**Kick-off: long-range VTOL drone**

Our survey and relief crews work from clearings and ship decks, where there is no runway and no launcher. They need an unmanned fixed-wing aircraft that takes off and lands vertically and runs on gasoline, the fuel they already carry. It will do inspection, mapping, radio relay and small cargo. We plan to build 60 a year.

**Targets**
- Payload up to 30 kg. Our existing camera and cargo plates bolt on from below with four M6 screws on a 120 × 390 mm rectangle, and hang up to 200 mm deep.
- Take-off mass at most 90 kg. Ready to fly, with batteries but without fuel and payload: 52 kg.
- Five hours in the air with 20 kg of payload, cruising at 110 km/h.
- Two minutes of hover at take-off and two more at landing, at full take-off mass.
- Span at most 5.3 m, to suit the landing pads.
- It comes apart in the field, and no piece is longer than 2.15 m, the load length of the crews' van.
- It survives a level touchdown at 1.5 m/s on firm ground, again and again, without damage.
- IP54: it flies and stands in rain and dust.
- Someone on the ground can stop every rotating drive with one action, from outside.
- It is fuelled and drained from outside, with no open gasoline inside the aircraft.

The layout, the way it lifts and cruises, the materials, the processes and the suppliers are open. Please come back with a layout, the load cases behind it, and a plain verdict on each target, including those you can't meet.

The designer's answer:

**Two jobs that differ sevenfold in power**

At 90 kg the aircraft weighs 883 N. In cruise I assume a lift-to-drag ratio of 10, so drag is 88 N, and at 110 km/h (30.6 m/s) that is 2.7 kW. In hover I estimate 200 A at 89 V, or 17.8 kW. No single drive suits both.

Tilting electric rotors would have to supply cruise too: 2.7 kW for five hours is 13.5 kWh. My lift packs hold 1.95 kWh in 9.2 kg, so that would take 64 kg of battery. An engine that also lifts would need about twice the 9 kW of a 130 cc twin, plus shafts to the rotors, and would loaf for five hours. So I separate the jobs: four fixed electric rotors lift, and a gasoline pusher cruises. Nothing tilts.

**Fitting five discs round one wing**

Two booms carry the rotors fore and aft of the wing, and the tail behind. A single tail boom would run through the propeller. The rotors are 914 mm across and 1,560 mm apart along the boom, which leaves 646 mm between their discs for a wing chord of 427 mm there. Across, the booms sit at ±825 mm. With the rotors canted 5° outward, their inner tips pass the propeller's circle by about 50 mm; 60 mm further in, they would touch.

The span is 4.8 m and the area about 1.85 m². At 110 km/h (572 Pa) the lift coefficient is 883 / (572 × 1.85) = 0.83. A 4 m span with the same chords would need 1.0, too near the stall. An inverted V between the booms does the work of tailplane and fins with two panels and two servos.

The van sets the joints. Half a wing in one piece, with its locating pins, is 2.19 m long, so I part it again at x 1,045. A boom with its tail tube would be 2.28 m, so the tail unplugs, and the longest piece is the boom at 1.92 m.

**Carbon for bending, sheet for shape**

Glass laminate skins would be lighter, but an aircraft has 23 skins, and 60 aircraft a year make 1,380 hand lay-ups. I vacuum-form them from ASA instead, 1.2 mm for wing and tail and 1.5 mm for pod and booms. That asks for shapes that release: wing skins split at the chord plane, the hull down its middle. Thin ASA buckles, so wing and tail are filled with poured foam of 32 kg/m³, 1.3 kg in all. Birch plywood ribs and frames, nearly all laser-cut, set the shape, and bought carbon tubes take the bending.

The worst bending is at the wing root. One panel carries about 375 N per g at 0.94 m, so a 2 g turn gives 705 N m. The 36 × 30 joiner has a section modulus of 2,370 mm³: 297 MPa, without the relief from the boom's weight. A proof load must confirm that. A boom's spine, 40 × 36, sees 350 N at up to 670 mm from its front hanger, or 235 N m and 109 MPa.

If a front rotor gives full thrust and its partner none, the boom twists the wing. Round spars do little against that, so a carbon box tube of 100 × 30 × 1.5 runs from root to boom, centred 55 mm aft of the midpoint. It takes 350 × (0.78 + 0.055) = 292 N m, a shear stress of 292,000 / (2 × 98.5 × 28.5 × 1.5) = 35 MPa, and it doubles as the duct for the lift cables. I estimate 1.2° of twist, still to be tested.

**What each drive must give**

With the centre of gravity 40 mm aft of the midpoint, a rear rotor carries 233 N in hover. I estimate 12 N m for that, against a motor rated at 11 continuous and 18 peak. Front rotors need about 10.8. Full thrust is 350 N a rotor, 1.6 times the weight in all. Each motor turns in two 6001 bearings and stands on an aluminium plate, on clamps dowelled and bonded to the spine. Cooling air enters under the boom and rises through plate and motor base.

The pusher needs about 3.9 kW in cruise at 70% propeller efficiency; the engine gives 9 kW, or 12 N m at 7,000 rpm. It hangs on four rubber mounts, and two longerons and a shelf take its thrust to the rear frame.

An aileron of 729 × 80 mm needs about 0.3 × 572 × 0.058 × 0.08 = 0.8 N m. The ruddervators are shorter. A standard sealed servo gives 1.1 N m rated and 3.2 peak, through arms and horns of equal 34 mm radius. I use the same servo on the throttle, where I estimate 1 N m.

**Legs that keep the propeller off the ground**

The propeller's tips clear the ground by 409 − 356 = 53 mm. The legs are two bent leaves of 7075 aluminium, which spring without a damper. The rear one bears 59% of the weight, so it is 9.53 mm thick against 7.94 in front; stiffness goes with the cube, and the pod sinks nearly level. The leaves bolt through posts to the plywood keel, so they don't bear on the thin hull. The payload has four such posts, which end 281 mm above the ground.

**Gasoline and 89 volts in one pod**

The 25 L tank lies between two closed frames sealed to the belly. It is filled and drained through a dry-break coupling under the left wing root, and vented beside it. The coupling's dip tube ends in a sump, 60 mm wide and 16 deep, that hangs in the keel's middle window. On the flat floor of 270 × 554 mm, each millimetre of fuel below the tube's mouth would be 0.15 L. Air enters at the nose, passes batteries and busbars first, and leaves through the floor of tank bay and tail cone.

Two 12-cell packs in series feed covered busbars through a 300 A fuse, an arming plug and a contactor. Each controller has its own 100 A fuse. Blind-mate sealed plugs join the leads at root, boom, outer wing joint and tail, so no cable is handled when these go together. They float, because the pins and the main carbon tube alone should locate a panel. A mushroom button on the left cheek has two contacts: one drops the contactor, the other the ignition and starter.

**Building it and taking it apart**

The skeleton is bonded round the tank, then the hull halves close over it; the tank is therefore built in for life. Wing panels are closed and then poured, standing on end. In the field both inner panels go on first, then both booms, both outer panels and the tail. With one whole side on and the other bare, the pod can tip over before its batteries are in. Batteries lift out under the nose hatch and are charged outside. Avionics sit under a screwed lid.

**Verdicts**

- *Ready-to-fly mass, 52 kg:* missed. I estimate 59 kg with wiring. Formed skins need foam, and aluminium legs and fittings add weight; laminate skins are the first way back. Would you accept 59 kg plus the skids I ask for under touchdown, or shall we work out what laminate would save, at 1,380 lay-ups a year?
- *Take-off mass, 90 kg:* met as a loading limit. Payload, fuel and skids share 31 kg.
- *Payload, 30 kg on the given pattern, 200 mm deep:* met for the mounting, with 81 mm left under it, for plates up to 150 mm wide where they pass the belly vents. The keel's strength under 30 kg at touchdown isn't shown yet and has to be calculated. But a full 30 kg leaves 1 kg for fuel and skids, a short hop at best.
- *Five hours with 20 kg:* to be tested. The 11 kg left for fuel and skids allow less than 2.2 kg/h. At 3.9 kW that is 0.56 kg/kWh, which a carburetted two-stroke may well exceed; if ours does, it needs fuel injection, or the airframe must lose weight.
- *Cruise at 110 km/h:* to be tested; the engine has power in hand.
- *Hover, twice two minutes:* the energy suffices on paper, 1.19 of 1.95 kWh. The rear motors run about 9% over their continuous rating, so their temperature is to be tested.
- *Span:* met, 4.8 m against 5.3. *Longest piece:* met, 1.92 m against 2.15, with the boom's rotors turned across it or taken off.
- *Touchdown at 1.5 m/s:* to be tested when level; I estimate that the propeller keeps clear up to 1.7 m/s. Whether the leaves survive repeated landings is open: their stress and fatigue at the screw holes must be worked out before release, and the leaves resized if they fall short. Nose-up by more than about 5°, missed: the propeller strikes the ground. A skid under each boom must therefore meet the ground before the blades do; its length and strength have to be worked out, and its weight comes off the 31 kg for payload and fuel.
- *IP54:* to be tested, with the vents and drains as built. The lift motors are open to their cooling air and have no rating yet; I must first specify sealed bearings and coated windings.
- *One-action stop:* met by the circuit. But with the rotors turning, the button lies between the front discs, 0.75 m apart; the radio's stop command does the same from a distance. So that command has a switch of its own on the crew's remote control, and a warning stencilled beside the button forbids reaching between turning rotors. To be tested: that the drives also stop if the link or the autopilot fails on the ground.
- *Outside fuelling and draining:* met. With the pod level, what stays below the dip tube's mouth is 3 mm in a sump 54 mm wide inside, or 7 ml.
- *60 a year:* the processes suit it; not costed.

One more compromise: I estimate that the booms bend 1.9° under full tail load, which softens pitch control. Flight tests must show whether that is acceptable. Before them, I have to calculate how much control is left; if it is too little, the spines need a thicker wall.

The model that follows doesn't have the skids yet. They hold up its release, because people could be hurt. So do the sums on the leaves' stress and fatigue, and your answer on weight, because it decides the skins.

design.py (build123d, millimetres) builds the pieces and their assembly, and ends with product, the parts list, where each made piece names the folder of its shop programs. Its other words: bodies: what moves as one, the first standing still; joins: how the copies of a body hold; joints: a tree, each at 0 in the pose drawn; loops: pins that close a linkage; cables: drawn only; order: each copy with the way it comes from, and how far; show: about six seconds of the product at work; carries: the load of its use; yearly: how many are made in a year; spec: the ratings, loads, sizes and flows of such a product; drives: what moves each axis; tools: tool points with their payload; balances: it walks, flies, swims or balances. Part 1 of 6:

FILE: design.py
"""A 4.8 m lift-plus-cruise VTOL drone with four electric rotors and a gasoline pusher.

x runs to the right wing, y to the nose, z up; y = 0 lies midway between the rotors."""

import math
from bisect import bisect
from dataclasses import dataclass
from functools import cache

from build123d import *


SKIN, SHELL = 1.2, 1.5  # walls of wing and tail; of pod and booms
BOND, PLAY = 0.15, 0.2  # glue line; play of a cut hole or slot
# Aluminium that is bonded on carbon is anodised, and glass beads in the glue keep the two apart
PARTING = 0.09  # each half of a shell stops short of its parting plane, for the glue
SEAM = 0.6  # gap where skins part for transport or service
EDGE, EDGE_BREAK = 1.8, 0.6  # half the thickness of a trailing edge; its broken corner
THIN_PLY, MID_PLY, PLY, FIREWALL_PLY, BOOM_PLY = 3, 4, 6, 9, 22
PRINT_WALL, SCREW_BORE, WASHER = 1.7, 6.4, ((12, 6.4), 1.6)  # the bore of posts and bushes on M6 screws; their washer
PITCH = {3: 0.5, 4: 0.7, 5: 0.8, 6: 1, 8: 1.25, 12: 0.75, 14: 1, 16: 1}  # coarse screws; fine threads of panel fittings

# Wing
SPAN, ROOT_X, JOINT_X, TIP_X = 4800, 235, 1045, 2346
WING_Z, INCIDENCE, ANHEDRAL = 496, 3, 1
ROOT_LE, ROOT_TE, TIP_LE, TIP_TE = 165, -330, 88, -162
WING_UPPER, WING_LOWER = (0.09, 0.33, 0.64), (0.038, 0.2, 0.36)  # shares of the chord: height, place of the crest, start of the flat
# Upturned tip: share of its span, leading edge back, trailing edge forward, rise, share of the thickness
TIP_ROWS = [(0, 0, 0, 0, 1), (0.25, 1, 2, 1, 0.97), (0.5, 3, 7, 5, 0.88), (0.72, 7, 16, 12, 0.72), (0.9, 14, 29, 20, 0.5), (1, 26, 42, 27, 0.27)]
# Carbon tubes (outside, bore) and where they lie (y, height over the chord)
MAIN_TUBE, MAIN_JOINER, MAIN_AT, JOINER_REACH = (40, 36.1), (36, 30), (38, 10), 300
JOINER_FLOAT, JOINER_VENT = 2, 8  # from each end of the main joiner to its stop; the stop's air hole
REAR_TUBE, REAR_SPAR, REAR_JOINER, REAR_AT, REAR_REACH = (20, 16.1), (20, 16.5), (16, 12), (-150, 7), 150  # the main joiner locates a panel; the rear one has play
OUTER_SLEEVE, OUTER_TUBE, OUTER_AT, OUTER_FROM, OUTER_TO = (32, 28.1), (28, 23), (-2, 8.5), 850, 2050
WING_BOX, BOX_WALL, BOX_R, BOX_PLY, BOX_RIB_Y = (100, 30), 1.5, 4, (12, 9), (-168, 66)  # the torque tube from root to boom, and the ribs at its ends
INNER_RIB_X, SLEEVE_RIB_X, LOCK_RIB_X = (420, 595, 767), 856, 1005
OUTER_RIB_X, SERVO_RIB_X = (1230, 1420), (1820, 1915)
LOCK_AT, JOINT_LOCK_AT = ((110, 18), (-221, 6)), (-115, 6)  # grooved pins at the root and at the outer joint
SPAR_LINK, LINK_RING, LINK_PLAY = 4.76, 4, 0.35  # plates that tie the outer sleeve to the main spar
LOCK_D, LOCK_LENGTH, LOCK_GROOVE, LOCK_REACH, LOCK_STUD = 10, 28, (7, 4.4), 15, 15
SOCKET_NECK, SOCKET_D, SOCKET_LENGTH = 14, 22, 26
COLLAR_D, COLLAR_LENGTH, COLLAR_SEAT, EYE_X = 54, 26, 10, 221
CONNECTOR_LENGTH, SIGNAL_HOLE, CONNECTOR_FLOAT, CONNECTOR_RIM = 20, 16.5, 0.6, 3  # a plug's spigot floats, so that spar and pins alone locate a panel
FACE_SEAL, SEAL_RECESS, FEED_SEAL = 2, 0.8, 2.7  # sponge rings between the faces of plug and socket, squeezed by 26 to 30 %
ROOT_PLUG, ROOT_PLUG_AT, SIGNAL_D, SIGNAL_AT = (52, 18), (-55, 11), 16, (-62, 9)  # connectors
HANGER_Y, HANGER_TOP = (110, -196), (527, 502)  # the two screws that clamp a boom to the wing
HANGER_D, HANGER_FLANGE, HANGER_GAP, POST_D, POST_TOP = 14, 21, 0.3, 13.6, 45  # a bush stops short of its post, so that the screw squeezes the rib
HANGER_FLATS, FLAT_WIDTH, FLAT_R = ((491.5, 522.5), (482, 498.5)), 29, 3.3  # seats under and over the boom rib
FEED_X, FEED_Y, FEED_Z, FEED_GAP, FEED_PLUG, FEED_DEPTH, FEED_SOCKET = 29, -55, 28.6, 2, (14, 70), 40, (29, 80, 28)  # the connector between wing and boom
CORE_RUN, WIDE_CONDUIT, CONDUIT = 8, (18, 17), (12, 11)  # where the foam runs through the ribs' windows; tubes that keep a way through it for the servos' leads
# Holes in the end ribs, through which the foam is poured and the air leaves
POUR, ROOT_POURS, JOINT_POURS, OUTER_POURS = 12, ((84, 10), (-122, 9), (-190, 8)), ((88, 9), (-100, 8)), ((60, 10), (-155, 7))
TIP_POURS, TAIL_POURS = ((45, 6), (-30, 7)), ((-1385, 0), (-1490, 0))
DRAIN = 5

# Control surfaces
AILERON_X, AILERON_HORN_X, TAIL_HORN_X = 1615, 1890, 465
FLAP_CHORD, FLAP_GAP, FLAP_BEVEL, HINGE_SPAR = 80, 2, 31, 11
KNUCKLE, HINGE_SINK, HINGE_NOTCH = 1.75, 2, 6
HINGE_D, HINGE_HOLE, HINGE_LEGS = 4.5, 4.6, ((14, 35), (22, 25))  # hinge points: length and dip of the leg in the spar and of the leg in the surface
ROD_END_REACH = 21
ARM, ARM_Z, BALL_Z = 34, 15, 5.5  # radius of servo arms and horns; the arm's height over the servo's ears; the ball's over the arm
HORN_SCREWS, HORN_PLATE, HORN_BLADE = ((-8, -25), (8, -25), (0, -43)), 1.52, 5
SERVO_AHEAD, SERVO_LIFT = 144, 10.3  # its axis ahead of the trailing edge and inside the lower skin
BAY, BAY_AT, BAY_RIM, BAY_GASKET, COVER = (53, 62), (-18.5, -10), 9, 1, 2  # servo bay in the lower skin
BAY_FOAM, BAY_BOSS = 1.5, 5  # the gasket before the cover squeezes it; the bosses that end the squeeze
SERVO_CASE, SERVO_UP, SERVO_DOWN, SERVO_MID = (40.4, 20), 10, 26.7, -10.1  # standard-size servo
SERVO_EARS, SERVO_EAR, SERVO_HOLES = 54.5, 2.5, (49.5, 10)

# Pod: y, half width, belly, widest line, back, fullness above, fullness below
NOSE_Y, NOSE_DOME, NOSE_CUT, FIREWALL_Y = 925, 420, 922, -540
POD_ROWS = [(-560, 106, 322, 462, 500, 2.2, 3), (-460, 138, 296, 460, 515, 2.2, 3.2), (-330, 165, 283, 455, 535, 2.2, 3.8), (-150, 177, 283, 446, 560, 2.3, 4), (0, 178, 283, 440, 576, 2.3, 4),
            (200, 178, 283, 436, 586, 2.3, 4), (380, 177, 283, 430, 587, 2.3, 3.8), (600, 172, 279, 416, 586, 2.2, 3), (925, 162, 240, 396, 566, 2.1, 2.1)]
# The pod's back flows into the wing: x, leading edge, trailing edge, height over the chord, y of the crest
DECK_ROWS = [(0, 330, -625, 85, 25), (60, 300, -608, 81, 22), (110, 240, -562, 71, 15), (145, 195, -497, 61, 9), (175, 173, -426, 52, 5), (205, 167, -360, 46, 2),
             (ROOT_X, ROOT_LE, ROOT_TE, 44.5, 2), (250, 164.5, -326, 44.3, 2)]
KEEL_RIDGE = 1.5  # gives the flat belly a little draft
STUB_X = 100  # the lower stub skins begin inside the hull
HATCH_Y, HATCH_SLOPE = 235, 6.3  # rear edge of the nose hatch; fall of its seam toward the nose
SILL_LENGTH, SILL_WIDTH, SILL_TOP, GASKET, GASKET_WIDTH = 630, 18, -1.5, 3, 6
LATCH_Y, LATCH_ANGLE = 545, 12
HATCH_SCREW_Y, HATCH_SCREW_ANGLE, HATCH_LUG = 278, 60, (24, 14)
LID_W, LID_FRONT, LID_REAR, LID_R = 256, -35, -400, (25, 90)  # the hatch over tank and avionics
LID_MID, LID_Z, LID_SLOPE = (LID_FRONT + LID_REAR) / 2, 47.3, 6.5  # the plane of its four corners
LID_LAP, LID_TAPE, LID_SPACER, LID_SCREWS = 22, (19, 3.2), ((8, 4.3), 2), ((114, -49), (99, -361))
LID_TAIL_SCREW_Y = -388
LID_LIFT = 3.85  # it lies on the deck
ROD_AERIAL_Y, HELIX_Y, PUCK_Y, NOSE_HELIX_Y, AERIAL_HOLE = 160, 108, 45, 885, 8
PITOT, PITOT_SPAN, NOSE_CAP = (7.94, 1.5), (-12, 46), (36, 5)  # 5/16 in tube and its wall
ROOT_FILLET, BELLY_DRAINS, STUB_DRAIN = 5, (12, (-380, -50, 420, 600)), (205, -300)
VENT, VENT_ANGLE, INLET_Y, OUTLET_Y = (20, 28), -62, 660, (205, -200, -400)  # cowl vents under each side of the belly: in at the nose, out of tank bay and tail cone
STATIC_Y, STATIC_PORT, MANIFOLD, MANIFOLD_X = 420, (16, 6, 12), (24, 8, 10), 22  # a port on each flank (head, stem, its length), and the cross that joins them
STOP_Y, STOP_D, MASTER_Y, MASTER_D = 815, 16, 760, 12  # stop button and master switch, on the left cheek of the nose
FUEL_AT, FUEL_PITCH, FUEL_OUT, FUEL_Z, FUEL_D, FUEL_HOSES = (-206.5, -109.5), 25, 2.5, 498, 14, (10, 5)  # filler and vent, under the left wing root
FUEL_COVER, FUEL_OPENING, FUEL_FIX, FUEL_GASKET, FUEL_BED = (45, 84, 1.52), (29, 50), 68, 3, 0.3  # the cover that carries them

# Inside the pod
KEEL_Z, KEEL_HALF, KEEL_Y, KEEL_NOTCH, CLEAT = 298, 110, (-345, 375), 10, (196, 14, 9)
DOUBLER_PLY, DOUBLER_HALF, KEEL_WINDOWS, KEEL_WINDOW = 9, 79, (-215, -95, 25), (80, 95)
PAYLOAD_Y, PAYLOAD_BOLTS, TEE_NUT = -20, (120, 390), (19, 1.3, 7.7, 9)  # four M6 under the centre of gravity; their nuts' flange, its thickness, barrel, height
CARGO_Z, CARGO_HALF, CARGO_TIP = 330, 115, (800, 62)
FRAME_Y = (-330, 253, 334, 497, 727)  # aft faces: behind and ahead of the tank, over the front legs, behind and ahead of the lift packs
SIDE_X, SIDE_LOW, SIDE_TOP, SIDE_CREST, HALVING_Z, TAB, FRONT_FRAME_TOP = 143, 352, 498, 552, 430, 30, 496
LONGERON_X, LONGERON_Z, LONGERON_TABS = 92, ((425, 465), (350, 470)), ((432, 458), (390, 430))  # at the firewall, at the rear frame
BOW_Y, BOW_FOOT, BOW_DEPTH = 205, 465, 19
TRAY_Z, TRAY_Y, SHELF_Z, SHELF_HALF, SHELF_END = 512, (-225, -12), 336, 88, -392
TANK, TANK_AT, TANK_R, TANK_WALL = (276, 560, 176), (0, -35.5), 24, 3  # 25 L, with 2.5 % of room each way to swell
FILLER_AT, FILLER_D, FILLER_H, FILLER_BORE = (75, -100), 56, 10, 38
SUMP_AT, SUMP_D, SUMP_DEPTH = (0, -47.5), 60, 16  # it hangs in the keel's middle window, clear of the belly
TANK_STRAP_Y, PACK_STRAP_Y, STRAP = (-250, 140), (565, 672), (25, 1.5)
LIFT_PACK, LIFT_PACK_Y, AVIONICS_PACK, STARTER_PACK, NOSE_PACK_Y = (92, 206, 120), 618, (96, 72, 44), (96, 47, 25), 764
LIFT_PLUG, LIFT_PLUG_AT, LIFT_PIN, BALANCE_SOCKET = (20, 25), (25, -85), (14, 15), (16, 6, 5)
PACK_FUSE, PACK_FUSE_Y, STARTER_FUSE, SENSE_FUSE, SENSE_Z = (26, 20, 12), 23, (22, 30, 14), (30, 12, 10), 487
PACK_PLUG, STARTER_PLUG, PLUG_DEPTH = (8, 16, 16), (10, 21, 21), 7  # XT60, XT90
BUS_BASE, BUS_Z, BUSBAR, BUSBAR_Z, BUS_PITCH, BUS_FIX = (170, 128, 10), 414, (130, 20, 8), (44, 14), 22, 58
LUG, FUSE_LUG, MAIN_LUG = (5, 10, 1.5, 11, 18), (6, 12, 1.5, 12, 18), (8, 16, 2.5, 16, 24)  # a lug's screw, width, thickness, reach, height
BRANCH_FUSE, FUSE_BUSH, FUSE_WASHER = (16, 16, 8), (12, 2), ((10, 5.3), 1)  # the bush's flange and its thickness
BUS_COVER, BUS_COVER_WALL, BUS_COVER_FIX = (158, 55, 26), 1.6, 73
BOARD, BOARD_Y, BOARD_HOLES, BOARD_LIFT = (100, 84, 1.6), -181, (90, 74), 5
PORTS = {"right pack": (44, 4), "left pack": (-44, 4), "right wing": (42, -19), "left wing": (-42, -19), "throttle": (-22, -36), "starter": (-10, -37), "ignition": (2, -37), "stop": (15, -37),
         "contactor": (27, -37), "autopilot": (26, 35), "logic": (0, 35)}
AUTOPILOT, AUTOPILOT_AT, PAD, FLANGE, SENSOR_EYE = (46, 76, 22), (0, -62), 4, (8, 2), 14
# Flanged units: size, places
BUS_UNITS = {"Arming socket": ((36, 50, 30), [(-57, -36)]), "Current sensor": ((22, 36, 28), [(-11, -36)]), "Contactor": ((56, 56, 60), [(46, -36)])}
TRAY_UNITS = {"Radio": ((50, 60, 18), [(-82, -111)]), "Satellite receiver": ((40, 50, 12), [(80, -186), (-80, -186)]), "Airspeed sensor": ((18, 24, 10), [(44, -40)])}
SHELF_UNITS = {"Ignition": ((76, 50, 26), [(32, -358)]), "Starter switch": ((40, 30, 14), [(-48, -358)])}
FLOOR_UNITS = {"Lift fuse": ((76, 36, 34), [(0, 440)])}
FIREWALL_HOLES = [(s * x, z) for x, z in ((14, 472), (70, 356)) for s in (1, -1)]  # fuel, throttle, engine sensors, starter
SPARK_HOLES = [(80, 400), (-80, 400)]  # wide enough for the plug caps
GROMMET, SPARK_GROMMET, GROMMET_LIP = (13, 9), (26, 7), 1.5  # hole, bore

LEG_Y, LEG_TOP, LEG_ANGLE = (-306, 337), 281, 61
LEG_SHEET, LEG_BEND, LEG_FLAT = (9.53, 7.94), (58, 52), (104, 111)  # rear, front: the rear bow bears more and is stiffer, so that the pod stays level in a landing and the propeller clear
LEG_FOOT, LEG_WIDE, LEG_NARROW, LEG_BOLTS = 8, 66, 52, (120, 36)
LEG_POST, LEG_PAD = 18, 3  # a rubber pad lets the bow flex under each post

# Booms: y, half width, depth under the axis, height over it, fullness
BOOM_X, BOOM_Z, ROTOR_Y, CANT = 825, 450, 780, 5  # parallel, so that the tail plugs straight in
BOOM_NOSE, BOOM_DOME, BOOM_END = 880, 90, -966
BOOM_ROWS = [(-980, 24, 24, 24, 2), (-940, 27, 25.5, 25, 2), (-880, 46, 28, 24, 2.2), (-825, 70, 30, 23.5, 2.8), (-780, 76, 30, 23.5, 3), (-735, 70, 30, 24, 3), (-660, 47, 29, 26, 3), (-580, 40, 28, 26.5, 3),
             (0, 40, 28, 26.5, 3), (580, 40, 28, 26.5, 3), (660, 47, 29, 26, 3), (735, 70, 30, 24, 3), (780, 76, 30, 23.5, 3), (880, 76, 37, 31, 3)]
SPINE, SPINE_Y, FORMER_Y = (40, 36), (-915, 842), (290, 490, -330, -490)
CLAMP_D, CLAMP_SHEET, CLAMP_TOP, CLAMP_BAR, CLAMP_HOLES = 49, 7.94, 27, (60, 13), 50
SADDLE_D, SADDLE_LENGTH, SADDLE_FLAT = 48, 16, 30
DOWEL, DOWEL_HOLE, BOOM_DRAINS = (3, 6), 3.1, (ROTOR_Y, FEED_Y, -ROTOR_Y)  # a dowel sets each clamp and saddle on the spine
CONTROLLER_Y, CONTROLLER_HOLES, MOTOR_HOLES = 600, 104, 112
PLATE_D, PLATE_SHEET, MOTOR_BOLTS, LEAD_X = 132, 3.42, 50, 31
AIR_HOLE, AIR_CIRCLE, AIR_INLET, AIR_INLET_Y, AIR_INLET_ANGLE = 14, 86, 20, 25, -57  # a motor's cooling air comes in under the boom and up through plate and base
SHELL_SLIDE = 3.5  # what the ends of a boom's shell move along the carbon spine in 40 K
MOTOR_D, MOTOR_H, ROTOR_HUB, ROTOR_BOLTS, ROTOR_CLAMP = 114, 41, (46, 16), 31, 3.04
# 36 in rotor: radius, chord, blade angle, thickness
ROTOR_ROWS = [(14, 34, 0, 14), (40, 38, 8, 13), (75, 60, 20, 11), (125, 86, 19, 10), (190, 82, 14, 8), (270, 66, 10, 6), (350, 49, 8, 4.5), (420, 33, 7, 3), (448, 21, 6, 2.2), (457, 9, 6, 1.4)]
ROTOR_POSE = (5, -3, -2, 7)  # right front, right rear, left front, left rear

# Tail
TAIL_Z, TAIL_SLOPE = 778, 25.5
TAIL_TOP_LE, TAIL_TOP_TE, TAIL_LOW_LE, TAIL_LOW_TE = -1345, -1640, -1335, -1655
TAIL_FOIL = (0.056, 0.3, 0.43)
CROWN_X, CROWN_BEND = BOOM_X - (TAIL_Z - BOOM_Z) / math.tan(math.radians(TAIL_SLOPE)), 45
TAIL_RUN = (TAIL_Z - BOOM_Z) / math.sin(math.radians(TAIL_SLOPE))
TAIL_IN, TAIL_OUT = 38, round(TAIL_RUN) - 36  # ends of a panel along its slope
TAIL_SPAR, TAIL_SPAR_Y, TAIL_RIB_X, TAIL_LEAD_Y = (20, 16.1), -1440, (220, 395, 497), -1412
KNEE, KNEE_LEG, TEE_SPIGOT, TEE_BODY, TEE_HOLE, TAIL_LEAD_HOLE = (15.875, 1.7), 70, 40, 56, 20.24, 12  # metal corners of the tail's frame; 5/8 in tube and its wall
CROWN_JOINER, CROWN_PIN_Y, CROWN_WEB_Y, CROWN_STRAP, STRAP_HOLES = 250, -1580, -1520, (56, 14, 1.9), 40
TAIL_TUBE_Y, TAIL_POD_Y, TAIL_POD_D = (-1039, -1402), -1280, 46
TAIL_SOCKET_Y, TAIL_SOCKET_D, TAIL_NECK = (-870, -956, -1036), 45, 38  # its front end, the start of its body, its mouth
TAIL_PILOT, TAIL_PILOT_LENGTH, TAIL_BORE, TAIL_KNOB_Y, TAIL_KNOB_ANGLE = 36, 60, 30, -1015, 120
TAIL_GIB_Y, TAIL_GIB = (-1000, -1024), 5

# Engine: y runs forward from its mounting face, so that places behind it are negative; z up from the crankshaft
ENGINE_Z, ISOLATOR, ISOLATOR_STUD, ENGINE_BOLTS, ENGINE_PLATE = 409, (25, 20), 18, (90, 92), 5
CYLINDER_Y, STAGGER, EXHAUST_X, EXHAUST_Z = -92, 7, 77, 46
MUFFLER_D, MUFFLER_Y, MUFFLER_Z, STACK_D, STACK_Y, STACK_TOP, MUFFLER_PORT, MUFFLER_BOLTS = 50, (48, -94), 48, 32, 24, 197, -18, 36
HUB_Y, HUB_D, HUB_BOLTS, PROP_HUB, PROP_WASHER, PROP_POSE = -225, 52, 34, (68, 42), 5, 22
# 28 in propeller: radius, chord, blade angle, thickness
PROP_ROWS = [(22, 38, 76, 34), (50, 44, 56, 28), (85, 54, 36, 19), (140, 63, 23, 13), (200, 62, 16, 9), (260, 53, 12.5, 7), (315, 39, 10.5, 4.5), (346, 24, 9.5, 3), (356, 11, 9.5, 2)]
THROTTLE_AT, THROTTLE_LINK, THROTTLE_Z, THROTTLE_TRAVEL = (-12, -66), 84, 110, 75
BRACKET, BRACKET_WALL, BRACKET_BOLTS, SERVO_WINDOW = (62, 38.1, 50.8), 4.76, (28, 12), (41, 20.6, 1.7)  # 1 1/2 x 2 x 3/16 in box section


# ---------------------------------------------------------------- places

ON_WING = Pos(0, 0, WING_Z) * Rot(INCIDENCE, 0, 0)  # the chord plane
ON_SILL = ON_WING * Pos(0, HATCH_Y, 0) * Rot(-INCIDENCE - HATCH_SLOPE, 0, 0)  # the nose hatch's seam
ON_LID = Pos(0, LID_MID, LID_Z) * Rot(LID_SLOPE, 0, 0) * Pos(0, -LID_MID, 0)  # from the chord plane
ON_ENGINE = Pos(0, FIREWALL_Y - ISOLATOR[1], ENGINE_Z)
SIDES = (1, -1)  # right, left
LOW = (Align.CENTER, Align.CENTER, Align.MIN)
HIGH = (Align.CENTER, Align.CENTER, Align.MAX)


def on_outer(side):
    return ON_WING * Pos(side * JOINT_X, 0, 0) * Rot(0, side * ANHEDRAL, 0) * Pos(-side * JOINT_X, 0, 0)


def on_boom(side):
    return Pos(side * BOOM_X, 0, BOOM_Z)


def on_tail(side):
    return Pos(side * CROWN_X, 0, TAIL_Z) * Rot(0, side * TAIL_SLOPE, 0)


def on_motor(side, y):
    return on_boom(side) * Pos(0, y, 0) * Rot(0, side * CANT, 0)


def along(side, x, at, up=1):
    """A spanwise fitting at (y, z): its z points inboard, its x up or down."""
    return Location(Plane((side * x, *at), x_dir=(0, 0, up), z_dir=(-side, 0, 0)))


def spanwise(side, x, length, at=(0, 0)):
    """For a rib or tube that reaches outboard from x."""
    return Pos(0, *at) * Location(across(x if side > 0 else -x - length))


def lengthwise(y, length, at=(0, 0)):
    """For a frame or tube that reaches forward from y."""
    return Pos(at[0], 0, at[1]) * Location(station(y + length))


def facing(side):
    """Turns a piece that points to the right round for the left side."""
    return Rot(0, 0, 90 - 90 * side)


def point(place, *at):
    return (place * Pos(*at)).position


def way(place, *direction):
    return point(place, *direction) - place.position


def corners(x, y, at=(0, 0)):
    return [(at[0] + i * x / 2, at[1] + j * y / 2) for i in SIDES for j in SIDES]


def ring_of(d, count, start=0):
    return [(d / 2 * math.cos(a), d / 2 * math.sin(a)) for a in (math.radians(start + 360 * k / count) for k in range(count))]


def across(x):
    """The plane of a rib: sketch x is y, sketch y is z."""
    return Plane.YZ.offset(x)


def station(y):
    """The plane of a frame: sketch x is x, sketch y is z; it faces aft."""
    return Plane.XZ.offset(-y)


def mirrored(right):
    with BuildPart() as left:
        add(right.mirror(Plane.YZ))
    return left.part


# ---------------------------------------------------------------- outer forms

def faired(rows, at):
    """The row at this place, on smooth curves that pass through the rows and never overshoot them."""
    k = min(max(bisect([r[0] for r in rows], at) - 1, 0), len(rows) - 2)
    rate = lambda j, i: (rows[j + 1][i] - rows[j][i]) / (rows[j + 1][0] - rows[j][0])

    def slope(j, i):
        p, q = rate(max(j - 1, 0), i), rate(min(j, len(rows) - 2), i)
        return 2 * p * q / (p + q) if p * q > 0 else 0

    h = rows[k + 1][0] - rows[k][0]
    t = (at - rows[k][0]) / h
    return [(1 + 2 * t) * (1 - t) ** 2 * rows[k][i] + t * (1 - t) ** 2 * h * slope(k, i) + t * t * (3 - 2 * t) * rows[k + 1][i] + t * t * (t - 1) * h * slope(k + 1, i) for i in range(1, len(rows[0]))]


def spaced(a, b, steps):
    return [a + (b - a) * k / steps for k in range(steps + 1)]


def curve(points):
    return Edge.make_spline(points, parameters=list(range(len(points))))


def closed(edge, *corners):
    points = [edge.end_point(), *corners, edge.start_point()]
    return Wire([edge, *(Edge.make_line(a, b) for a, b in zip(points, points[1:]))])


def clipped(solid, *planes):
    for plane in planes:
        solid = solid.split(plane, keep=Keep.TOP)
    return solid


def hollowed(outer, room):
    """The wall between two bodies, open where the same planes cut them both."""
    flats = outer.faces().filter_by(GeomType.PLANE)
    mouths = [f for f in room.faces().filter_by(GeomType.PLANE) if any(g.is_coplanar(Plane(f)) for g in flats)]
    rims = [rim for f in flats for rim in f.cut(*mouths).faces()]
    return Solid(Shell([*(outer.faces() - flats), *(room.faces() - mouths), *rims])).fix()


def foil_height(back, chord, foil):
    """Half an aerofoil: an elliptic nose, a parabola from the crest, then flat to the trailing edge."""
    height, crest, flat = foil
    s = back / chord
    if s < crest:
        return (height * chord + EDGE) * math.sqrt(max(1 - (1 - s / crest) ** 2, 0))
    run = min(s, flat) - crest
    return EDGE + height * chord * (1 - (run**2 + 2 * run * max(s - flat, 0)) / ((flat - crest) * (2 - flat - crest)))


def foil_point(chord, foil, t):
    """(Distance behind the leading edge, height); t runs from 0 at the nose over 1 at the crest to 2 at the trailing edge."""
    height, crest, _ = foil
    if t < 1:
        return crest * chord * (1 - math.cos(t * math.pi / 2)), (height * chord + EDGE) * math.sin(t * math.pi / 2)
    pace = crest * math.pi / 2
    back = chord * (crest + pace * (t - 1) + (1 - crest - pace) * (t - 1) ** 2)
    return back, foil_height(back, chord, foil)


class Surface:
    """A lifting surface along x, with its chord in z = 0. face is 1 for the upper half, -1 for the lower."""

    def point(self, x, t, face, inset=0.0):
        def outside(x, t):
            le, te, foil = self.section(x, face)
            back, height = foil_point(le - te, foil, t)
            return Vector(x, le - back, face * height)

        if not inset:
            return outside(x, t)
        normal = (outside(x, t + 1e-3) - outside(x, t - 1e-3)).cross(outside(x + 0.5, t) - outside(x - 0.5, t)).normalized() * face
        return outside(x, t) - Vector(0, normal.Y, normal.Z) * (inset / (1 - normal.X**2))

    def half(self, x, face, inset=0.0, under=0.0):
        """The outline of one half. The outer corner of the trailing edge is broken; under carries the outline on past the chord."""
        points = [self.point(x, t, face, inset) for t in [-1 / 14] * bool(under) + spaced(0, 1, 14)[:-1] + spaced(1, 1.96, 13)]
        sweep = math.hypot(1, self.section(x + 0.5, face)[1] - self.section(x - 0.5, face)[1])
        tail = self.section(x, face)[1] + inset * sweep
        corner = [(0, EDGE - inset + 0.15)] if inset else [(EDGE_BREAK * sweep, EDGE + 0.1), (0, EDGE - EDGE_BREAK)]
        return closed(curve(points), *[Vector(x, tail + ahead, face * height) for ahead, height in [*corner, (0, -under)]])


@dataclass(frozen=True)
class Panel(Surface):
    """Straight taper through two stations (x, leading edge, trailing edge)."""

    inner: tuple
    outer: tuple
    upper: tuple
    lower: tuple

    def section(self, x, face=1):
        t = (x - self.inner[0]) / (self.outer[0] - self.inner[0])
        le, te = (a + (b - a) * t for a, b in zip(self.inner[1:], self.outer[1:]))
        return le, te, self.upper if face > 0 else self.lower

    def z(self, x, y, face, inset=0.0):
        le, te, foil = self.section(x, face)
        rise = (foil_height(le - y + 0.1, le - te, foil) - foil_height(le - y - 0.1, le - te, foil)) / 0.2
        return face * (foil_height(le - y, le - te, foil) - inset * math.hypot(1, rise))

    def middle(self, x, y):
        return (self.z(x, y, 1) + self.z(x, y, -1)) / 2

    def body(self, x0, x1, face, inset=0.0, under=0.0):
        return Solid.make_loft([self.half(x, face, inset, under) for x in (x0, x1)], ruled=True)


class Deck(Surface):
    def section(self, x, face=1):
        le, te, height, crest = faired([(-r[0], *r[1:]) for r in DECK_ROWS[:0:-1]] + DECK_ROWS, x)
        chord, root = le - te, ROOT_LE - ROOT_TE
        return le, te, (height / chord, (le - crest) / chord, WING_UPPER[2]) if face > 0 else (WING_LOWER[0] * root / chord, *WING_LOWER[1:])

    def z(self, x, y, face, inset=0.0):
        height = lambda x, y: foil_height(self.section(x, face)[0] - y, self.section(x, face)[0] - self.section(x, face)[1], self.section(x, face)[2])
        return face * (height(x, y) - inset * math.hypot(1, height(x + 0.5, y) - height(x - 0.5, y), height(x, y + 0.5) - height(x, y - 0.5)))

    def seat(self, x, y, face=1):
        """A place on top or underneath: z along the normal."""
        normal = Vector(self.z(x - 0.5, y, face) - self.z(x + 0.5, y, face), self.z(x, y - 0.5, face) - self.z(x, y + 0.5, face), 1) * face
        return Location(Plane((x, y, self.z(x, y, face)), x_dir=Vector(0, 1, 0).cross(normal), z_dir=normal))

    @cache
    def body(self, x0, x1, face, inset=0.0, under=1.0):
        return Solid.make_loft([self.half(x, face, inset, under) for x in spaced(x0, x1, round((x1 - x0) / 14))])


WING = Panel((ROOT_X, ROOT_LE, ROOT_TE), (TIP_X, TIP_LE, TIP_TE), WING_UPPER, WING_LOWER)
TAIL = Panel((0, TAIL_TOP_LE, TAIL_TOP_TE), (TAIL_RUN, TAIL_LOW_LE, TAIL_LOW_TE), TAIL_FOIL, TAIL_FOIL)
DECK = Deck()


class Hull:
    """A rounded body along y that closes in a dome. Angles run round it from +x over the top."""

    def __init__(self, rows, nose, dome, ridge=0.0):
        self.rows, self.nose, self.dome, self.ridge = rows, nose, dome, ridge

    def section(self, y):
        half, belly, mid, back, above, below = faired(self.rows, y)
        f = math.sqrt(1 - (max(y - self.nose + self.dome, 0) / self.dome) ** 2)
        return half * f, (mid - belly) * f, mid, (back - mid) * f, above, below

    def outside(self, y, angle):
        half, depth, mid, height, above, below = self.section(y)
        c, s = math.cos(math.radians(angle)), math.sin(math.radians(angle))
        n, high = (above, height) if s > 0 else (below, depth)
        r = (abs(c) ** n + abs(s) ** n) ** (-1 / n)
        aside = r * c if angle < 0 else abs(r * c)  # a half goes on smoothly past the keel
        keel = self.ridge * max(1 - 3 * aside, 0) ** 2 * half / self.rows[len(self.rows) // 2][1] * (s < 0)
        return Vector(half * r * c, y, mid + high * r * s - keel)

    def normal(self, y, angle):
        return (self.outside(y + 0.005, angle) - self.outside(y - 0.005, angle)).cross(self.outside(y, angle + 0.05) - self.outside(y, angle - 0.05)).normalized()

    def ring(self, y, angles, inset=0.0, shift=None):
        """Points of the section at y, inset square to the surface, all in one plane; shift moves that plane aft."""
        normals = [self.normal(y, a) for a in angles]
        shift = inset * (sum(n.Y for n in normals) / len(normals)) ** 3 if shift is None else shift
        return [self.outside(y, a) - Vector(0, shift, 0) - Vector(n.X, 0, n.Z) * ((inset - shift * n.Y) / (1 - n.Y**2)) for a, n in zip(angles, normals)]

    def half_width(self, y, z):
        half, depth, mid, height, above, below = self.section(y)
        n, high = (above, height) if z > mid else (below, depth)
        return half * max(1 - (abs(z - mid) / high) ** n, 0) ** (1 / n)

    def reach(self, y, z, inset):
        """How far from the middle the inside of a wall lies."""
        w = self.half_width
        return w(y, z) - inset * math.hypot(1, w(y + 0.5, z) - w(y - 0.5, z), w(y, z + 0.5) - w(y, z - 0.5))

    def seat(self, y, angle):
        """A place on the outside: z along the normal, y toward the nose."""
        normal = self.normal(y, angle)
        return Location(Plane(self.outside(y, angle), x_dir=Vector(0, 1, 0).cross(normal), z_dir=normal))

    @cache
    def body(self, start, angles, inset=0.0, end=None, step=30):
        """From well behind y = start to end or to the nose, between two angles, closed flat."""
        rear, neck = start - 3 * step, end or self.nose - self.dome
        ys = spaced(rear, neck, round((neck - rear) / step))
        if not end:
            ys += [neck + self.dome * math.sin(math.radians(a)) for a in spaced(0, 87, max(round(1.3 * self.dome / step), 8))[1:]]
        return Solid.make_loft([closed(curve(self.ring(y, spaced(*angles, 22), inset))) for y in ys])


POD = Hull(POD_ROWS, NOSE_Y, NOSE_DOME, KEEL_RIDGE)
BOOM = Hull([(y, half, -depth, 0, height, n, n) for y, half, depth, height, n in BOOM_ROWS], BOOM_NOSE, BOOM_DOME)


@dataclass(frozen=True)
class Flap:
    """A control surface, hinged under its upper skin. In its own frame x lies along the hinge and y forward."""

    panel: Panel
    start: float
    end: float
    horn_x: float
    travel: float
    screw: float

    @property
    def sweep(self):
        return math.atan(self.panel.section(1)[1] - self.panel.section(0)[1])

    def rise(self, face):
        height, crest, flat = self.panel.section(0, face)[2]
        return 2 * height / (2 - flat - crest) / math.cos(self.sweep)

    def z(self, y, face):
        """Height of the upper or lower face over the hinge."""
        return face * (EDGE + self.rise(face) * (FLAP_CHORD + y)) - self.hinge_z

    @property
    def hinge_z(self):
        return EDGE + self.rise(1) * FLAP_CHORD - HINGE_SINK

    def y(self, x, ahead=0.0):
        return self.panel.section(x)[1] + (FLAP_CHORD + ahead) / math.cos(self.sweep)

    def at(self, x, side=1):
        return Pos(side * x, self.y(x), self.hinge_z) * Rot(0, 0, side * math.degrees(self.sweep))

    def on(self, y, face):
        """A place on the upper or lower face, with z upward."""
        return Pos(0, y, self.z(y, face)) * Rot(face * math.degrees(math.atan(self.rise(face))), 0, 0)

    @property
    def hinges(self):
        return self.start + 40, self.horn_x - 70, self.horn_x + 70, self.end - 40

    @property
    def bay(self):
        return self.on(SERVO_AHEAD - FLAP_CHORD, -1)

    @property
    def servo(self):
        return point(self.bay, 0, 0, SERVO_LIFT)

    @property
    def eye(self):
        """The horn's eye: square to the line from hinge to servo, so that arm, rod and horn make a parallelogram."""
        return Vector(0, self.servo.Z, -self.servo.Y).normalized() * ARM

    def in_bay(self, at, side=1):
        return self.at(self.horn_x, side) * self.bay * Pos(side * at[0], at[1], 0)


AILERON = Flap(WING, AILERON_X, TIP_X - FLAP_GAP, AILERON_HORN_X, 20, 25)
RUDDERVATOR = Flap(TAIL, TAIL_IN + FLAP_GAP, TAIL_OUT - FLAP_GAP, TAIL_HORN_X, 25, 22)
BAY_SCREWS = corners(BAY[0] + BAY_RIM, BAY[1] + BAY_RIM, BAY_AT)
EAR_HOLES = corners(*SERVO_HOLES, (SERVO_MID, 0))


# ---------------------------------------------------------------- pod: skins

def trimmed(shell, waste, plane=Plane.XY):
    """A formed skin with its openings routed out, straight along the pull."""
    with BuildPart() as skin:
        add(shell)
        extrude(plane * waste, 400, both=True, mode=Mode.SUBTRACT)
    return skin.part


def parting(face, gap=PARTING):
    """Where an upper or a lower half ends."""
    return Plane((0, 0, face * gap), z_dir=(0, 0, face))


def hull_core(inset=SHELL):
    return clipped(POD.body(FIREWALL_Y, (-98, 98), inset), Plane.YZ, station(FIREWALL_Y - 8).reverse())


def hull_half(inset=0.0):
    return clipped(hull_core(inset), across(PARTING), station(FIREWALL_Y).reverse(), station(NOSE_CUT))


def hull_waste():
    """All above the chord plane and the hatch's seam, with notches for the two sleeves."""
    rim = [point(ON_WING, 0, FIREWALL_Y - 30, -BOND), point(ON_WING, 0, HATCH_Y, -BOND), point(ON_SILL, 0, NOSE_Y - HATCH_Y + 30, -BOND)]
    with BuildSketch() as waste:
        Polygon(*[(p.Y, p.Z) for p in rim], (rim[2].Y, 620), (rim[0].Y, 620), align=None)
        for (d, _), at in ((MAIN_TUBE, MAIN_AT), (REAR_TUBE, REAR_AT)):
            with Locations(tuple(point(ON_WING, 0, *at))[1:]):
                Circle(d / 2 + 1)
    return waste.sketch


LEG_POSTS, PAYLOAD_POSTS = [at for y in LEG_Y for at in corners(*LEG_BOLTS, (0, y))], corners(*PAYLOAD_BOLTS, (0, PAYLOAD_Y))
BELLY_DEPTH = 25  # of the holes drilled up through the belly
SWITCH_SEATS = [(d, POD.seat(y, 180)) for d, y in ((STOP_D, STOP_Y), (MASTER_D, MASTER_Y))]


def on_flank(hull, side, y, angle):
    return hull.seat(y, 90 - side * (90 - angle))


def latch_seat(side=1):
    return on_flank(POD, side, LATCH_Y, LATCH_ANGLE)


def static_seat(side):
    return on_flank(POD, side, STATIC_Y, 0)


def vent_seats(side):
    """y points to the cowl's mouth: ahead at the inlet, aft at the outlets."""
    return [on_flank(POD, side, y, VENT_ANGLE) * Rot(0, 0, 180 * (y in OUTLET_Y)) for y in (INLET_Y, *OUTLET_Y)]


def flank_holes(side):
    """(d, place) for latch, static port and vents."""
    return [(4.5, latch_seat(side)), (STATIC_PORT[1], static_seat(side))] + [(VENT[0], seat) for seat in vent_seats(side)]


def belly_holes(side):
    """(d, place) for posts and drains."""
    holes = [(LEG_POST + 1, x, y) for x, y in LEG_POSTS + PAYLOAD_POSTS if x > 0] + [(DRAIN, BELLY_DRAINS[0], y) for y in BELLY_DRAINS[1]]
    return [(d, Pos(side * x, y, LEG_TOP - 5) * Rot(180, 0, 0)) for d, x, y in holes]


@cache
def make_right_hull():
    with BuildPart() as hull:
        add(trimmed(hollowed(hull_half(), hull_half(SHELL)), hull_waste(), Plane.YZ))
        for d, place in belly_holes(1):
            with Locations(place):
                Cylinder(d / 2, BELLY_DEPTH, align=HIGH, mode=Mode.SUBTRACT)
        for d, seat in flank_holes(1):
            with Locations(seat):
                Cylinder(d / 2, 10, mode=Mode.SUBTRACT)
    return hull.part


def make_left_hull():
    """Once it is painted, a warning against reaching between turning rotors is stencilled beside the stop button"""
    with BuildPart() as hull:
        add(mirrored(make_right_hull()))
        for d, seat in SWITCH_SEATS:
            with Locations(seat):
                Cylinder((d + 0.5) / 2, 10, mode=Mode.SUBTRACT)
    return hull.part


def deck_body(inset=0.0):
    return DECK.body(-ROOT_X - 10, ROOT_X + 10, 1, inset)


def back_body(inset=0.0):
    """The pod's back, which rises out of the deck ahead of the spar."""
    return ON_WING.inverse() * POD.body(90, (0, 180), inset, HATCH_Y + 110)


def deck_form(inset=0.0, more=0.0):
    box = Solid.make_box(2 * (ROOT_X + more), HATCH_Y - FIREWALL_Y + 2 * more, 200, Plane((-ROOT_X - more, FIREWALL_Y - more, 0)))
    return (deck_body(inset).fuse(back_body(inset)) & box).solid()


def deck_core():
    return deck_form(SHELL, 6)


def lid_outline(grow=0.0):
    with BuildSketch() as outline:
        with Locations((0, LID_MID)):
            Rectangle(LID_W + 2 * grow, LID_FRONT - LID_REAR + 2 * grow)
        fillet(outline.vertices().group_by(Axis.Y)[-1], LID_R[0] + grow)
        fillet(outline.vertices().group_by(Axis.Y)[0], LID_R[1] + grow)
    return outline.sketch


def on_back(y):
    """Where an aerial stands: on the deck, or on the pod's back where that is higher."""
    return max(ON_WING * DECK.seat(0, y - 4), POD.seat(y, 90), key=lambda seat: seat.position.Z)


def deck_waste():
    with BuildSketch() as waste:
        add(lid_outline(-LID_LAP))
        # Rain that passes knobs and ring screws falls outside the hull, and leaves by the stubs' drains
        with Locations(*[(s * (ROOT_X - LOCK_REACH), y) for s in SIDES for y, _ in LOCK_AT], *[(s * EYE_X, MAIN_AT[0]) for s in SIDES]):
            Circle(4.5)
        with Locations(*[tuple((ON_WING.inverse() * on_back(y)).position)[:2] for y in (ROD_AERIAL_Y, HELIX_Y, PUCK_Y)]):
            Circle(AERIAL_HOLE / 2)
    return waste.sketch


def lid_seats():
    return [DECK.seat(s * x, y) for s in SIDES for x, y in LID_SCREWS] + [DECK.seat(0, LID_TAIL_SCREW_Y)]


def make_deck():
    with BuildPart() as deck:
        add(trimmed(hollowed(deck_form(), deck_form(SHELL)), deck_waste()))
        with Locations(*lid_seats()):
            Cylinder(4.5 / 2, 10, mode=Mode.SUBTRACT)
    return deck.part


def lid_waste():
    return lid_outline(100) - lid_outline()


def lid_core(inset=SHELL, floor=-4):
    ends = station(LID_FRONT + 6), station(LID_REAR - 6).reverse(), across(-LID_W / 2 - 6), across(LID_W / 2 + 6).reverse()
    return clipped(ON_LID.inverse() * deck_body(inset), *ends, Plane.XY.offset(floor))


def lid_holes():
    return [ON_LID.inverse() * Pos(0, 0, -LID_LIFT) * seat for seat in lid_seats()]


def make_lid():
    """Shaped like the deck under it; it laps over the opening and sheds the rain."""
    with BuildPart() as lid:
        add(trimmed(hollowed(lid_core(0, -20), lid_core(SHELL, -20)), lid_waste()))
        split(bisect_by=Plane.XY)
        with Locations(*lid_holes()):
            Cylinder(4.5 / 2, 10, mode=Mode.SUBTRACT)
    return lid.part


def make_lid_seal():
    """Foam tape round the opening; the lid squeezes it down to five spacers, which sit in its holes"""
    band = extrude(lid_outline(LID_TAPE[0] + 1 - LID_LAP) - lid_outline(1 - LID_LAP), 200, dir=(0, 0, 1))
    with BuildPart() as seal:
        extrude((deck_body().faces().sort_by(Axis.Z)[-1] & band).face(), LID_TAPE[1], dir=(0, 0, 1))
        with Locations(*lid_seats()):
            Cylinder(LID_SPACER[0][0] / 2, 10, mode=Mode.SUBTRACT)
    return seal.part


def make_hatch_lip():
    """A rubber strip under the deck's front edge; the nose hatch closes on it"""
    planes = station(HATCH_Y - 12).reverse(), station(HATCH_Y + 6), Plane.XY.offset(PLAY)
    with BuildPart() as lip:
        add(hollowed(*(clipped(back_body(SHELL + inset), *planes) for inset in (0.1, 2.1))))
    return lip.part


def stub_body(inset=0.0):
    return DECK.body(STUB_X - 10, ROOT_X + 10, -1, inset)


def stub_core():
    return clipped(stub_body(SHELL), Plane.XY.reverse(), across(STUB_X), across(ROOT_X + 6).reverse())


def stub_waste():
    """The hull passes through here."""
    def side(y):
        x = 150
        for _ in range(4):
            le, te, _ = DECK.section(x)
            p = point(ON_WING, x, y, DECK.z(x, min(max(y, te + 1), le - 8), -1))
            x = POD.half_width(p.Y, p.Z) + 2 * SEAM
        return x, y

    edge = [side(y) for y in spaced(FIREWALL_Y - 15, HATCH_Y + 45, 25)]
    with BuildSketch() as waste:
        with BuildLine():
            Spline(*edge)
            Polyline(edge[-1], (0, edge[-1][1]), (0, edge[0][1]), edge[0])
        make_face()
    return waste.sketch


def stub_drain(side):
    return DECK.seat(side * STUB_DRAIN[0], STUB_DRAIN[1], -1)


FUEL_SEAT = DECK.seat(*FUEL_AT, -1)  # x points outboard
FUEL_HOLES, FUEL_SCREWS = ([(x, s * pitch / 2) for s in SIDES[::-1]] for x, pitch in ((FUEL_OUT, FUEL_PITCH), (0, FUEL_FIX)))


def fuel_opening(at=(0, 0)):
    with BuildSketch() as opening:
        with Locations(at):
            RectangleRounded(*FUEL_OPENING, 8)
    return opening.sketch


@cache
def make_right_stub_skin():
    planes = parting(-1, 2 * PARTING), across(STUB_X), across(ROOT_X).reverse(), station(FIREWALL_Y).reverse()
    with BuildPart() as skin:
        add(trimmed(hollowed(clipped(stub_body(), *planes), clipped(stub_body(SHELL), *planes)), stub_waste()))
        with Locations(stub_drain(1)):
            Cylinder(DRAIN / 2, 10, mode=Mode.SUBTRACT)
    return skin.part


def make_left_stub_skin():
    with BuildPart() as skin:
        add(trimmed(mirrored(make_right_stub_skin()), fuel_opening(FUEL_AT)))
        with Locations(*on_each([FUEL_SEAT], FUEL_SCREWS)):
            Cylinder(4.5 / 2, 10, mode=Mode.SUBTRACT)
    return skin.part


def make_fuel_cover():
    """Carries filler and vent; it comes down with both on the slack of their hoses, so that these can be changed"""
    with BuildPart() as cover:
        with BuildSketch():
            RectangleRounded(*FUEL_COVER[:2], 10)
            pierce(FUEL_D + 0.5, *FUEL_HOLES)
            pierce(4.4, *FUEL_SCREWS)
        extrude(amount=FUEL_COVER[2])
    return cover.part


def make_fuel_gasket():
    """The cover squeezes it down to two spacers, which are bedded in glue on the skin and stand in its holes"""
    with BuildPart() as gasket:
        with BuildSketch():
            RectangleRounded(*FUEL_COVER[:2], 10)
            add(fuel_opening(), mode=Mode.SUBTRACT)
            pierce(LID_SPACER[0][0], *FUEL_SCREWS)
        extrude(amount=FUEL_GASKET)
    return gasket.part

@cache
def make_right_root_fillet():
    """A bead of adhesive that bonds the stub skin to the hull and seals the joint"""
    def on_hull(p):
        return Vector(POD.half_width(p.Y, p.Z), p.Y, p.Z)

    def section(t):
        x = 150
        for _ in range(12):
            x = on_hull(point(ON_WING, *DECK.point(x, t, -1))).X
        corner, down, out = (point(ON_WING, *DECK.point(x + dx, t, -1, -drop)) for dx, drop in ((0, 0), (0, ROOT_FILLET), (ROOT_FILLET, 0)))
        return Wire.make_polygon([on_hull(corner), on_hull(down), out])

    with BuildPart() as bead:
        add(Solid.make_loft([section(t) for t in spaced(0.06, 1.98, 48)]))
    return bead.part


def make_left_root_fillet():
    return mirrored(make_right_root_fillet())


def hatch_core(inset=SHELL):
    return clipped(ON_SILL.inverse() * POD.body(HATCH_Y - 20, (-5, 185), inset), Plane.XY.offset(SEAM), station(-22).reverse())


def hatch_waste():
    """What would overlap the deck."""
    def rim(angle):
        y = HATCH_Y
        for _ in range(3):
            y += HATCH_Y + 2 * SEAM - point(ON_WING.inverse(), *POD.outside(y, angle)).Y
        return tuple(point(ON_SILL.inverse(), *POD.outside(y, angle)))[:2]

    edge = [rim(angle) for angle in spaced(20, 160, 20)]
    with BuildSketch() as waste:
        with BuildLine():
            Spline(*edge)
            Polyline(edge[-1], (-200, edge[-1][1]), (-200, -40), (200, -40), (200, edge[0][1]), edge[0])
        make_face()
    return waste.sketch


def nose_helix_seat():
    return POD.seat(NOSE_HELIX_Y, 90)


HATCH_SEATS = [POD.seat(HATCH_SCREW_Y, 90 - s * (90 - HATCH_SCREW_ANGLE)) for s in SIDES]


def make_nose_hatch():
    with BuildPart() as hatch:
        add(trimmed(hollowed(hatch_core(0), hatch_core()), hatch_waste()))
        with Locations(ON_SILL.inverse() * nose_helix_seat()):
            Cylinder(AERIAL_HOLE / 2, 10, mode=Mode.SUBTRACT)
        with Locations(*[ON_SILL.inverse() * seat for seat in HATCH_SEATS]):
            Cylinder(4.5 / 2, 10, mode=Mode.SUBTRACT)
    return hatch.part


def make_hatch_lug():
    """Reaches forward from the deck bow, under the lip; a screw draws a rear corner of the hatch down on its boss"""
    wide, deep = HATCH_LUG
    with BuildPart() as lug:
        with BuildSketch(Plane.XY.offset(1 - BOW_DEPTH)):
            Circle(wide / 2)
            slot(-wide / 2, wide / 2, BOW_Y + PLY + BOND - HATCH_SCREW_Y, 0, Mode.ADD)
        extrude(amount=deep)
        Cylinder(5.5, BOW_DEPTH - deep, align=HIGH)
        Hole(5 / 2, 9)
    return lug.part


def sill(height, thickness, width=SILL_WIDTH, bridge=39, margin=0.0):
    """A horseshoe that fits inside the pod at this height over the hatch's seam; bridge is its width at the nose"""
    side = lambda end: [(POD.reach(p.Y, p.Z, SHELL + BOND) - margin, s) for s in spaced(8, end, 16) for p in [point(ON_SILL, 0, s, height)]]
    edge, inner = side(SILL_LENGTH), [(x - width * (1 + (s / SILL_LENGTH) ** 8 / 2), s) for x, s in side(SILL_LENGTH - bridge)]
    with BuildPart() as part:
        with BuildSketch():
            with BuildLine():
                Spline(*edge)
                Polyline(edge[-1], (0, edge[-1][1]), (0, inner[-1][1]), inner[-1])
                Spline(*inner)
                Line(inner[0], edge[0])
            make_face()
            mirror(about=Plane.YZ)
        extrude(amount=thickness, dir=(0, 0, 1))
    return part.part


def make_hatch_sill():
    return sill(SILL_TOP, MID_PLY)


def make_hatch_gasket():
    """A narrow strip of soft sponge: 30 % of squeeze at 12 kPa takes 100 N."""
    return sill(SILL_TOP + GASKET, GASKET, GASKET_WIDTH, GASKET_WIDTH, (SILL_WIDTH - GASKET_WIDTH) / 2)


def make_hatch_frame():
    return sill(SEAM + THIN_PLY, THIN_PLY)


@cache
def make_right_latch():
    with BuildPart() as latch:
        with BuildSketch(Plane.XZ):
            Polygon((9, -3.5), (9, 3), (-24, 3), (-38, -1), (-38, -3.5), align=None)
        extrude(amount=7, both=True)
        add(latch_seat().inverse() * POD.body(LATCH_Y, (-10, 50), -0.1, LATCH_Y + 90), mode=Mode.SUBTRACT)
        Cylinder(4.5 / 2, 10, mode=Mode.SUBTRACT)
    return latch.part


def make_left_latch():
    return mirrored(make_right_latch())


def make_nose_cap():
    """Closes the nose and carries the pitot tube."""
    with BuildPart() as cap:
        with BuildSketch(Plane.XZ):
            Polygon((4, 0), (NOSE_CAP[0] / 2, 0), (NOSE_CAP[0] / 2, 1.5), (6, NOSE_CAP[1]), (4, NOSE_CAP[1]), align=None)
        revolve(axis=Axis.Z)
    return cap.part


def make_pitot():
    with BuildPart() as pitot:
        with BuildSketch(Plane.XY.offset(PITOT_SPAN[0])):
            Circle(PITOT[0] / 2)
            Circle(PITOT[0] / 2 - PITOT[1], mode=Mode.SUBTRACT)
        extrude(amount=PITOT_SPAN[1] - PITOT_SPAN[0])
    return pitot.part


# ---------------------------------------------------------------- pod: plywood skeleton

def slot(x0, x1, y0, y1, mode=Mode.SUBTRACT, r=0.0):
    """A rectangle by its sides, in the sketch at hand."""
    with Locations(((x0 + x1) / 2, (y0 + y1) / 2)):
        if r:
            RectangleRounded(abs(x1 - x0), abs(y1 - y0), r, mode=mode)
        else:
            Rectangle(abs(x1 - x0), abs(y1 - y0), mode=mode)


def pierce(d, *places):
    with Locations(*places):
        Circle(d / 2, mode=Mode.SUBTRACT)


def frame_outline(y, thickness, top):
    """The inside of the hull on the frame's narrower face, up to top."""
    narrow = y if y < 0 else y + thickness
    with BuildSketch() as outline:
        with BuildLine():
            edge = Spline(*[(p.X, p.Z) for p in POD.ring(narrow, spaced(-94, 50, 24), SHELL + BOND, 0)])
            Polyline(edge @ 1, ((edge @ 0).X, (edge @ 1).Y), edge @ 0)
        make_face()
        split(bisect_by=Plane.YZ)
        mirror(about=Plane.YZ)
        slot(-300, 300, top, 700)
    return outline.sketch


def tank_frame(y, top):
    """A closed wall, which keeps spilt fuel and its heavy vapour in the tank's vented bay; the leads cross over its top."""
    with BuildSketch() as frame:
        add(frame_outline(y, PLY, top))
        slot(KEEL_NOTCH - KEEL_HALF - PLAY, KEEL_HALF - KEEL_NOTCH + PLAY, 0, KEEL_Z + PLY)
        for s in SIDES:
            slot(s * (SIDE_X - PLAY / 2), s * (SIDE_X + PLY + PLAY / 2), HALVING_Z, 700)
    return frame.sketch


def longeron_slots(end):
    low, high = LONGERON_TABS[end]
    for s in SIDES:
        slot(s * (LONGERON_X - PLAY), s * (LONGERON_X + PLY + PLAY), low - PLAY / 2, high + PLAY / 2)


def make_longeron():
    """Two of them carry the engine's weight, thrust and torque from the firewall to the rear frame."""
    aft, fore = FIREWALL_Y + FIREWALL_PLY, FRAME_Y[0]
    with BuildPart() as longeron:
        with BuildSketch():
            Polygon((aft, LONGERON_Z[0][1]), (aft, LONGERON_Z[0][0]), (fore, LONGERON_Z[1][0]), (fore, LONGERON_Z[1][1]), align=None)
            slot(FIREWALL_Y, aft, *LONGERON_TABS[0], Mode.ADD)
            slot(fore, fore + PLY, *LONGERON_TABS[1], Mode.ADD)
            pierce(56, (fore - 50, 419))
            pierce(30, (fore - 118, 431))
        extrude(amount=PLY)
    return longeron.part


def make_rear_frame():
    with BuildPart() as frame:
        with BuildSketch():
            add(tank_frame(FRAME_Y[0], 474))
            slot(-TAB - PLAY / 2, TAB + PLAY / 2, SHELF_Z - PLAY, SHELF_Z + PLY + PLAY)
            longeron_slots(1)
        extrude(amount=PLY)
    return frame.part


def make_front_frame():
    with BuildPart() as frame:
        extrude(tank_frame(FRAME_Y[1], FRONT_FRAME_TOP), PLY, dir=(0, 0, 1))
    return frame.part


def keel_seal(y, length):
    """Sealant that closes a tank frame between keel and belly."""
    with BuildPart() as seal:
        loft([station(end) * frame_outline(end, 0, KEEL_Z) for end in (y, y + length)], ruled=True)
        Box(2 * (KEEL_HALF - KEEL_NOTCH), 2000, 2000, mode=Mode.INTERSECT)
        with Locations((0, y, KEEL_Z - DOUBLER_PLY)):
            Box(2 * DOUBLER_HALF, 100, 2 * DOUBLER_PLY, align=LOW, mode=Mode.SUBTRACT)
        with Locations(*LEG_POSTS):
            Cylinder(LEG_POST / 2, KEEL_Z, align=LOW, mode=Mode.SUBTRACT)
    return seal.part


def make_front_keel_seal():
    return keel_seal(FRAME_Y[1] - PLY, 2 * PLY)


def make_rear_keel_seal():
    return keel_seal(FRAME_Y[0] - LEG_POST / 2, PLY + LEG_POST / 2)


def make_deck_bow():
    """Stands on the side plates and ties the deck to the hull, behind the nose hatch."""
    with BuildPart() as bow:
        with BuildSketch():
            for inset, mode in ((SHELL + BOND, Mode.ADD), (SHELL + BOW_DEPTH, Mode.SUBTRACT)):
                with BuildLine():
                    arch = Spline(*[(p.X, p.Z) for p in POD.ring(BOW_Y + PLY / 2, spaced(0, 180, 30), inset, 0)])
                    Line(arch @ 1, arch @ 0)
                make_face(mode=mode)
            slot(-300, 300, 0, BOW_FOOT)
            slot(-SIDE_X - PLY - PLAY / 2, SIDE_X + PLY + PLAY / 2, 0, SIDE_TOP)
        extrude(amount=PLY, dir=(0, 0, 1))
    return bow.part
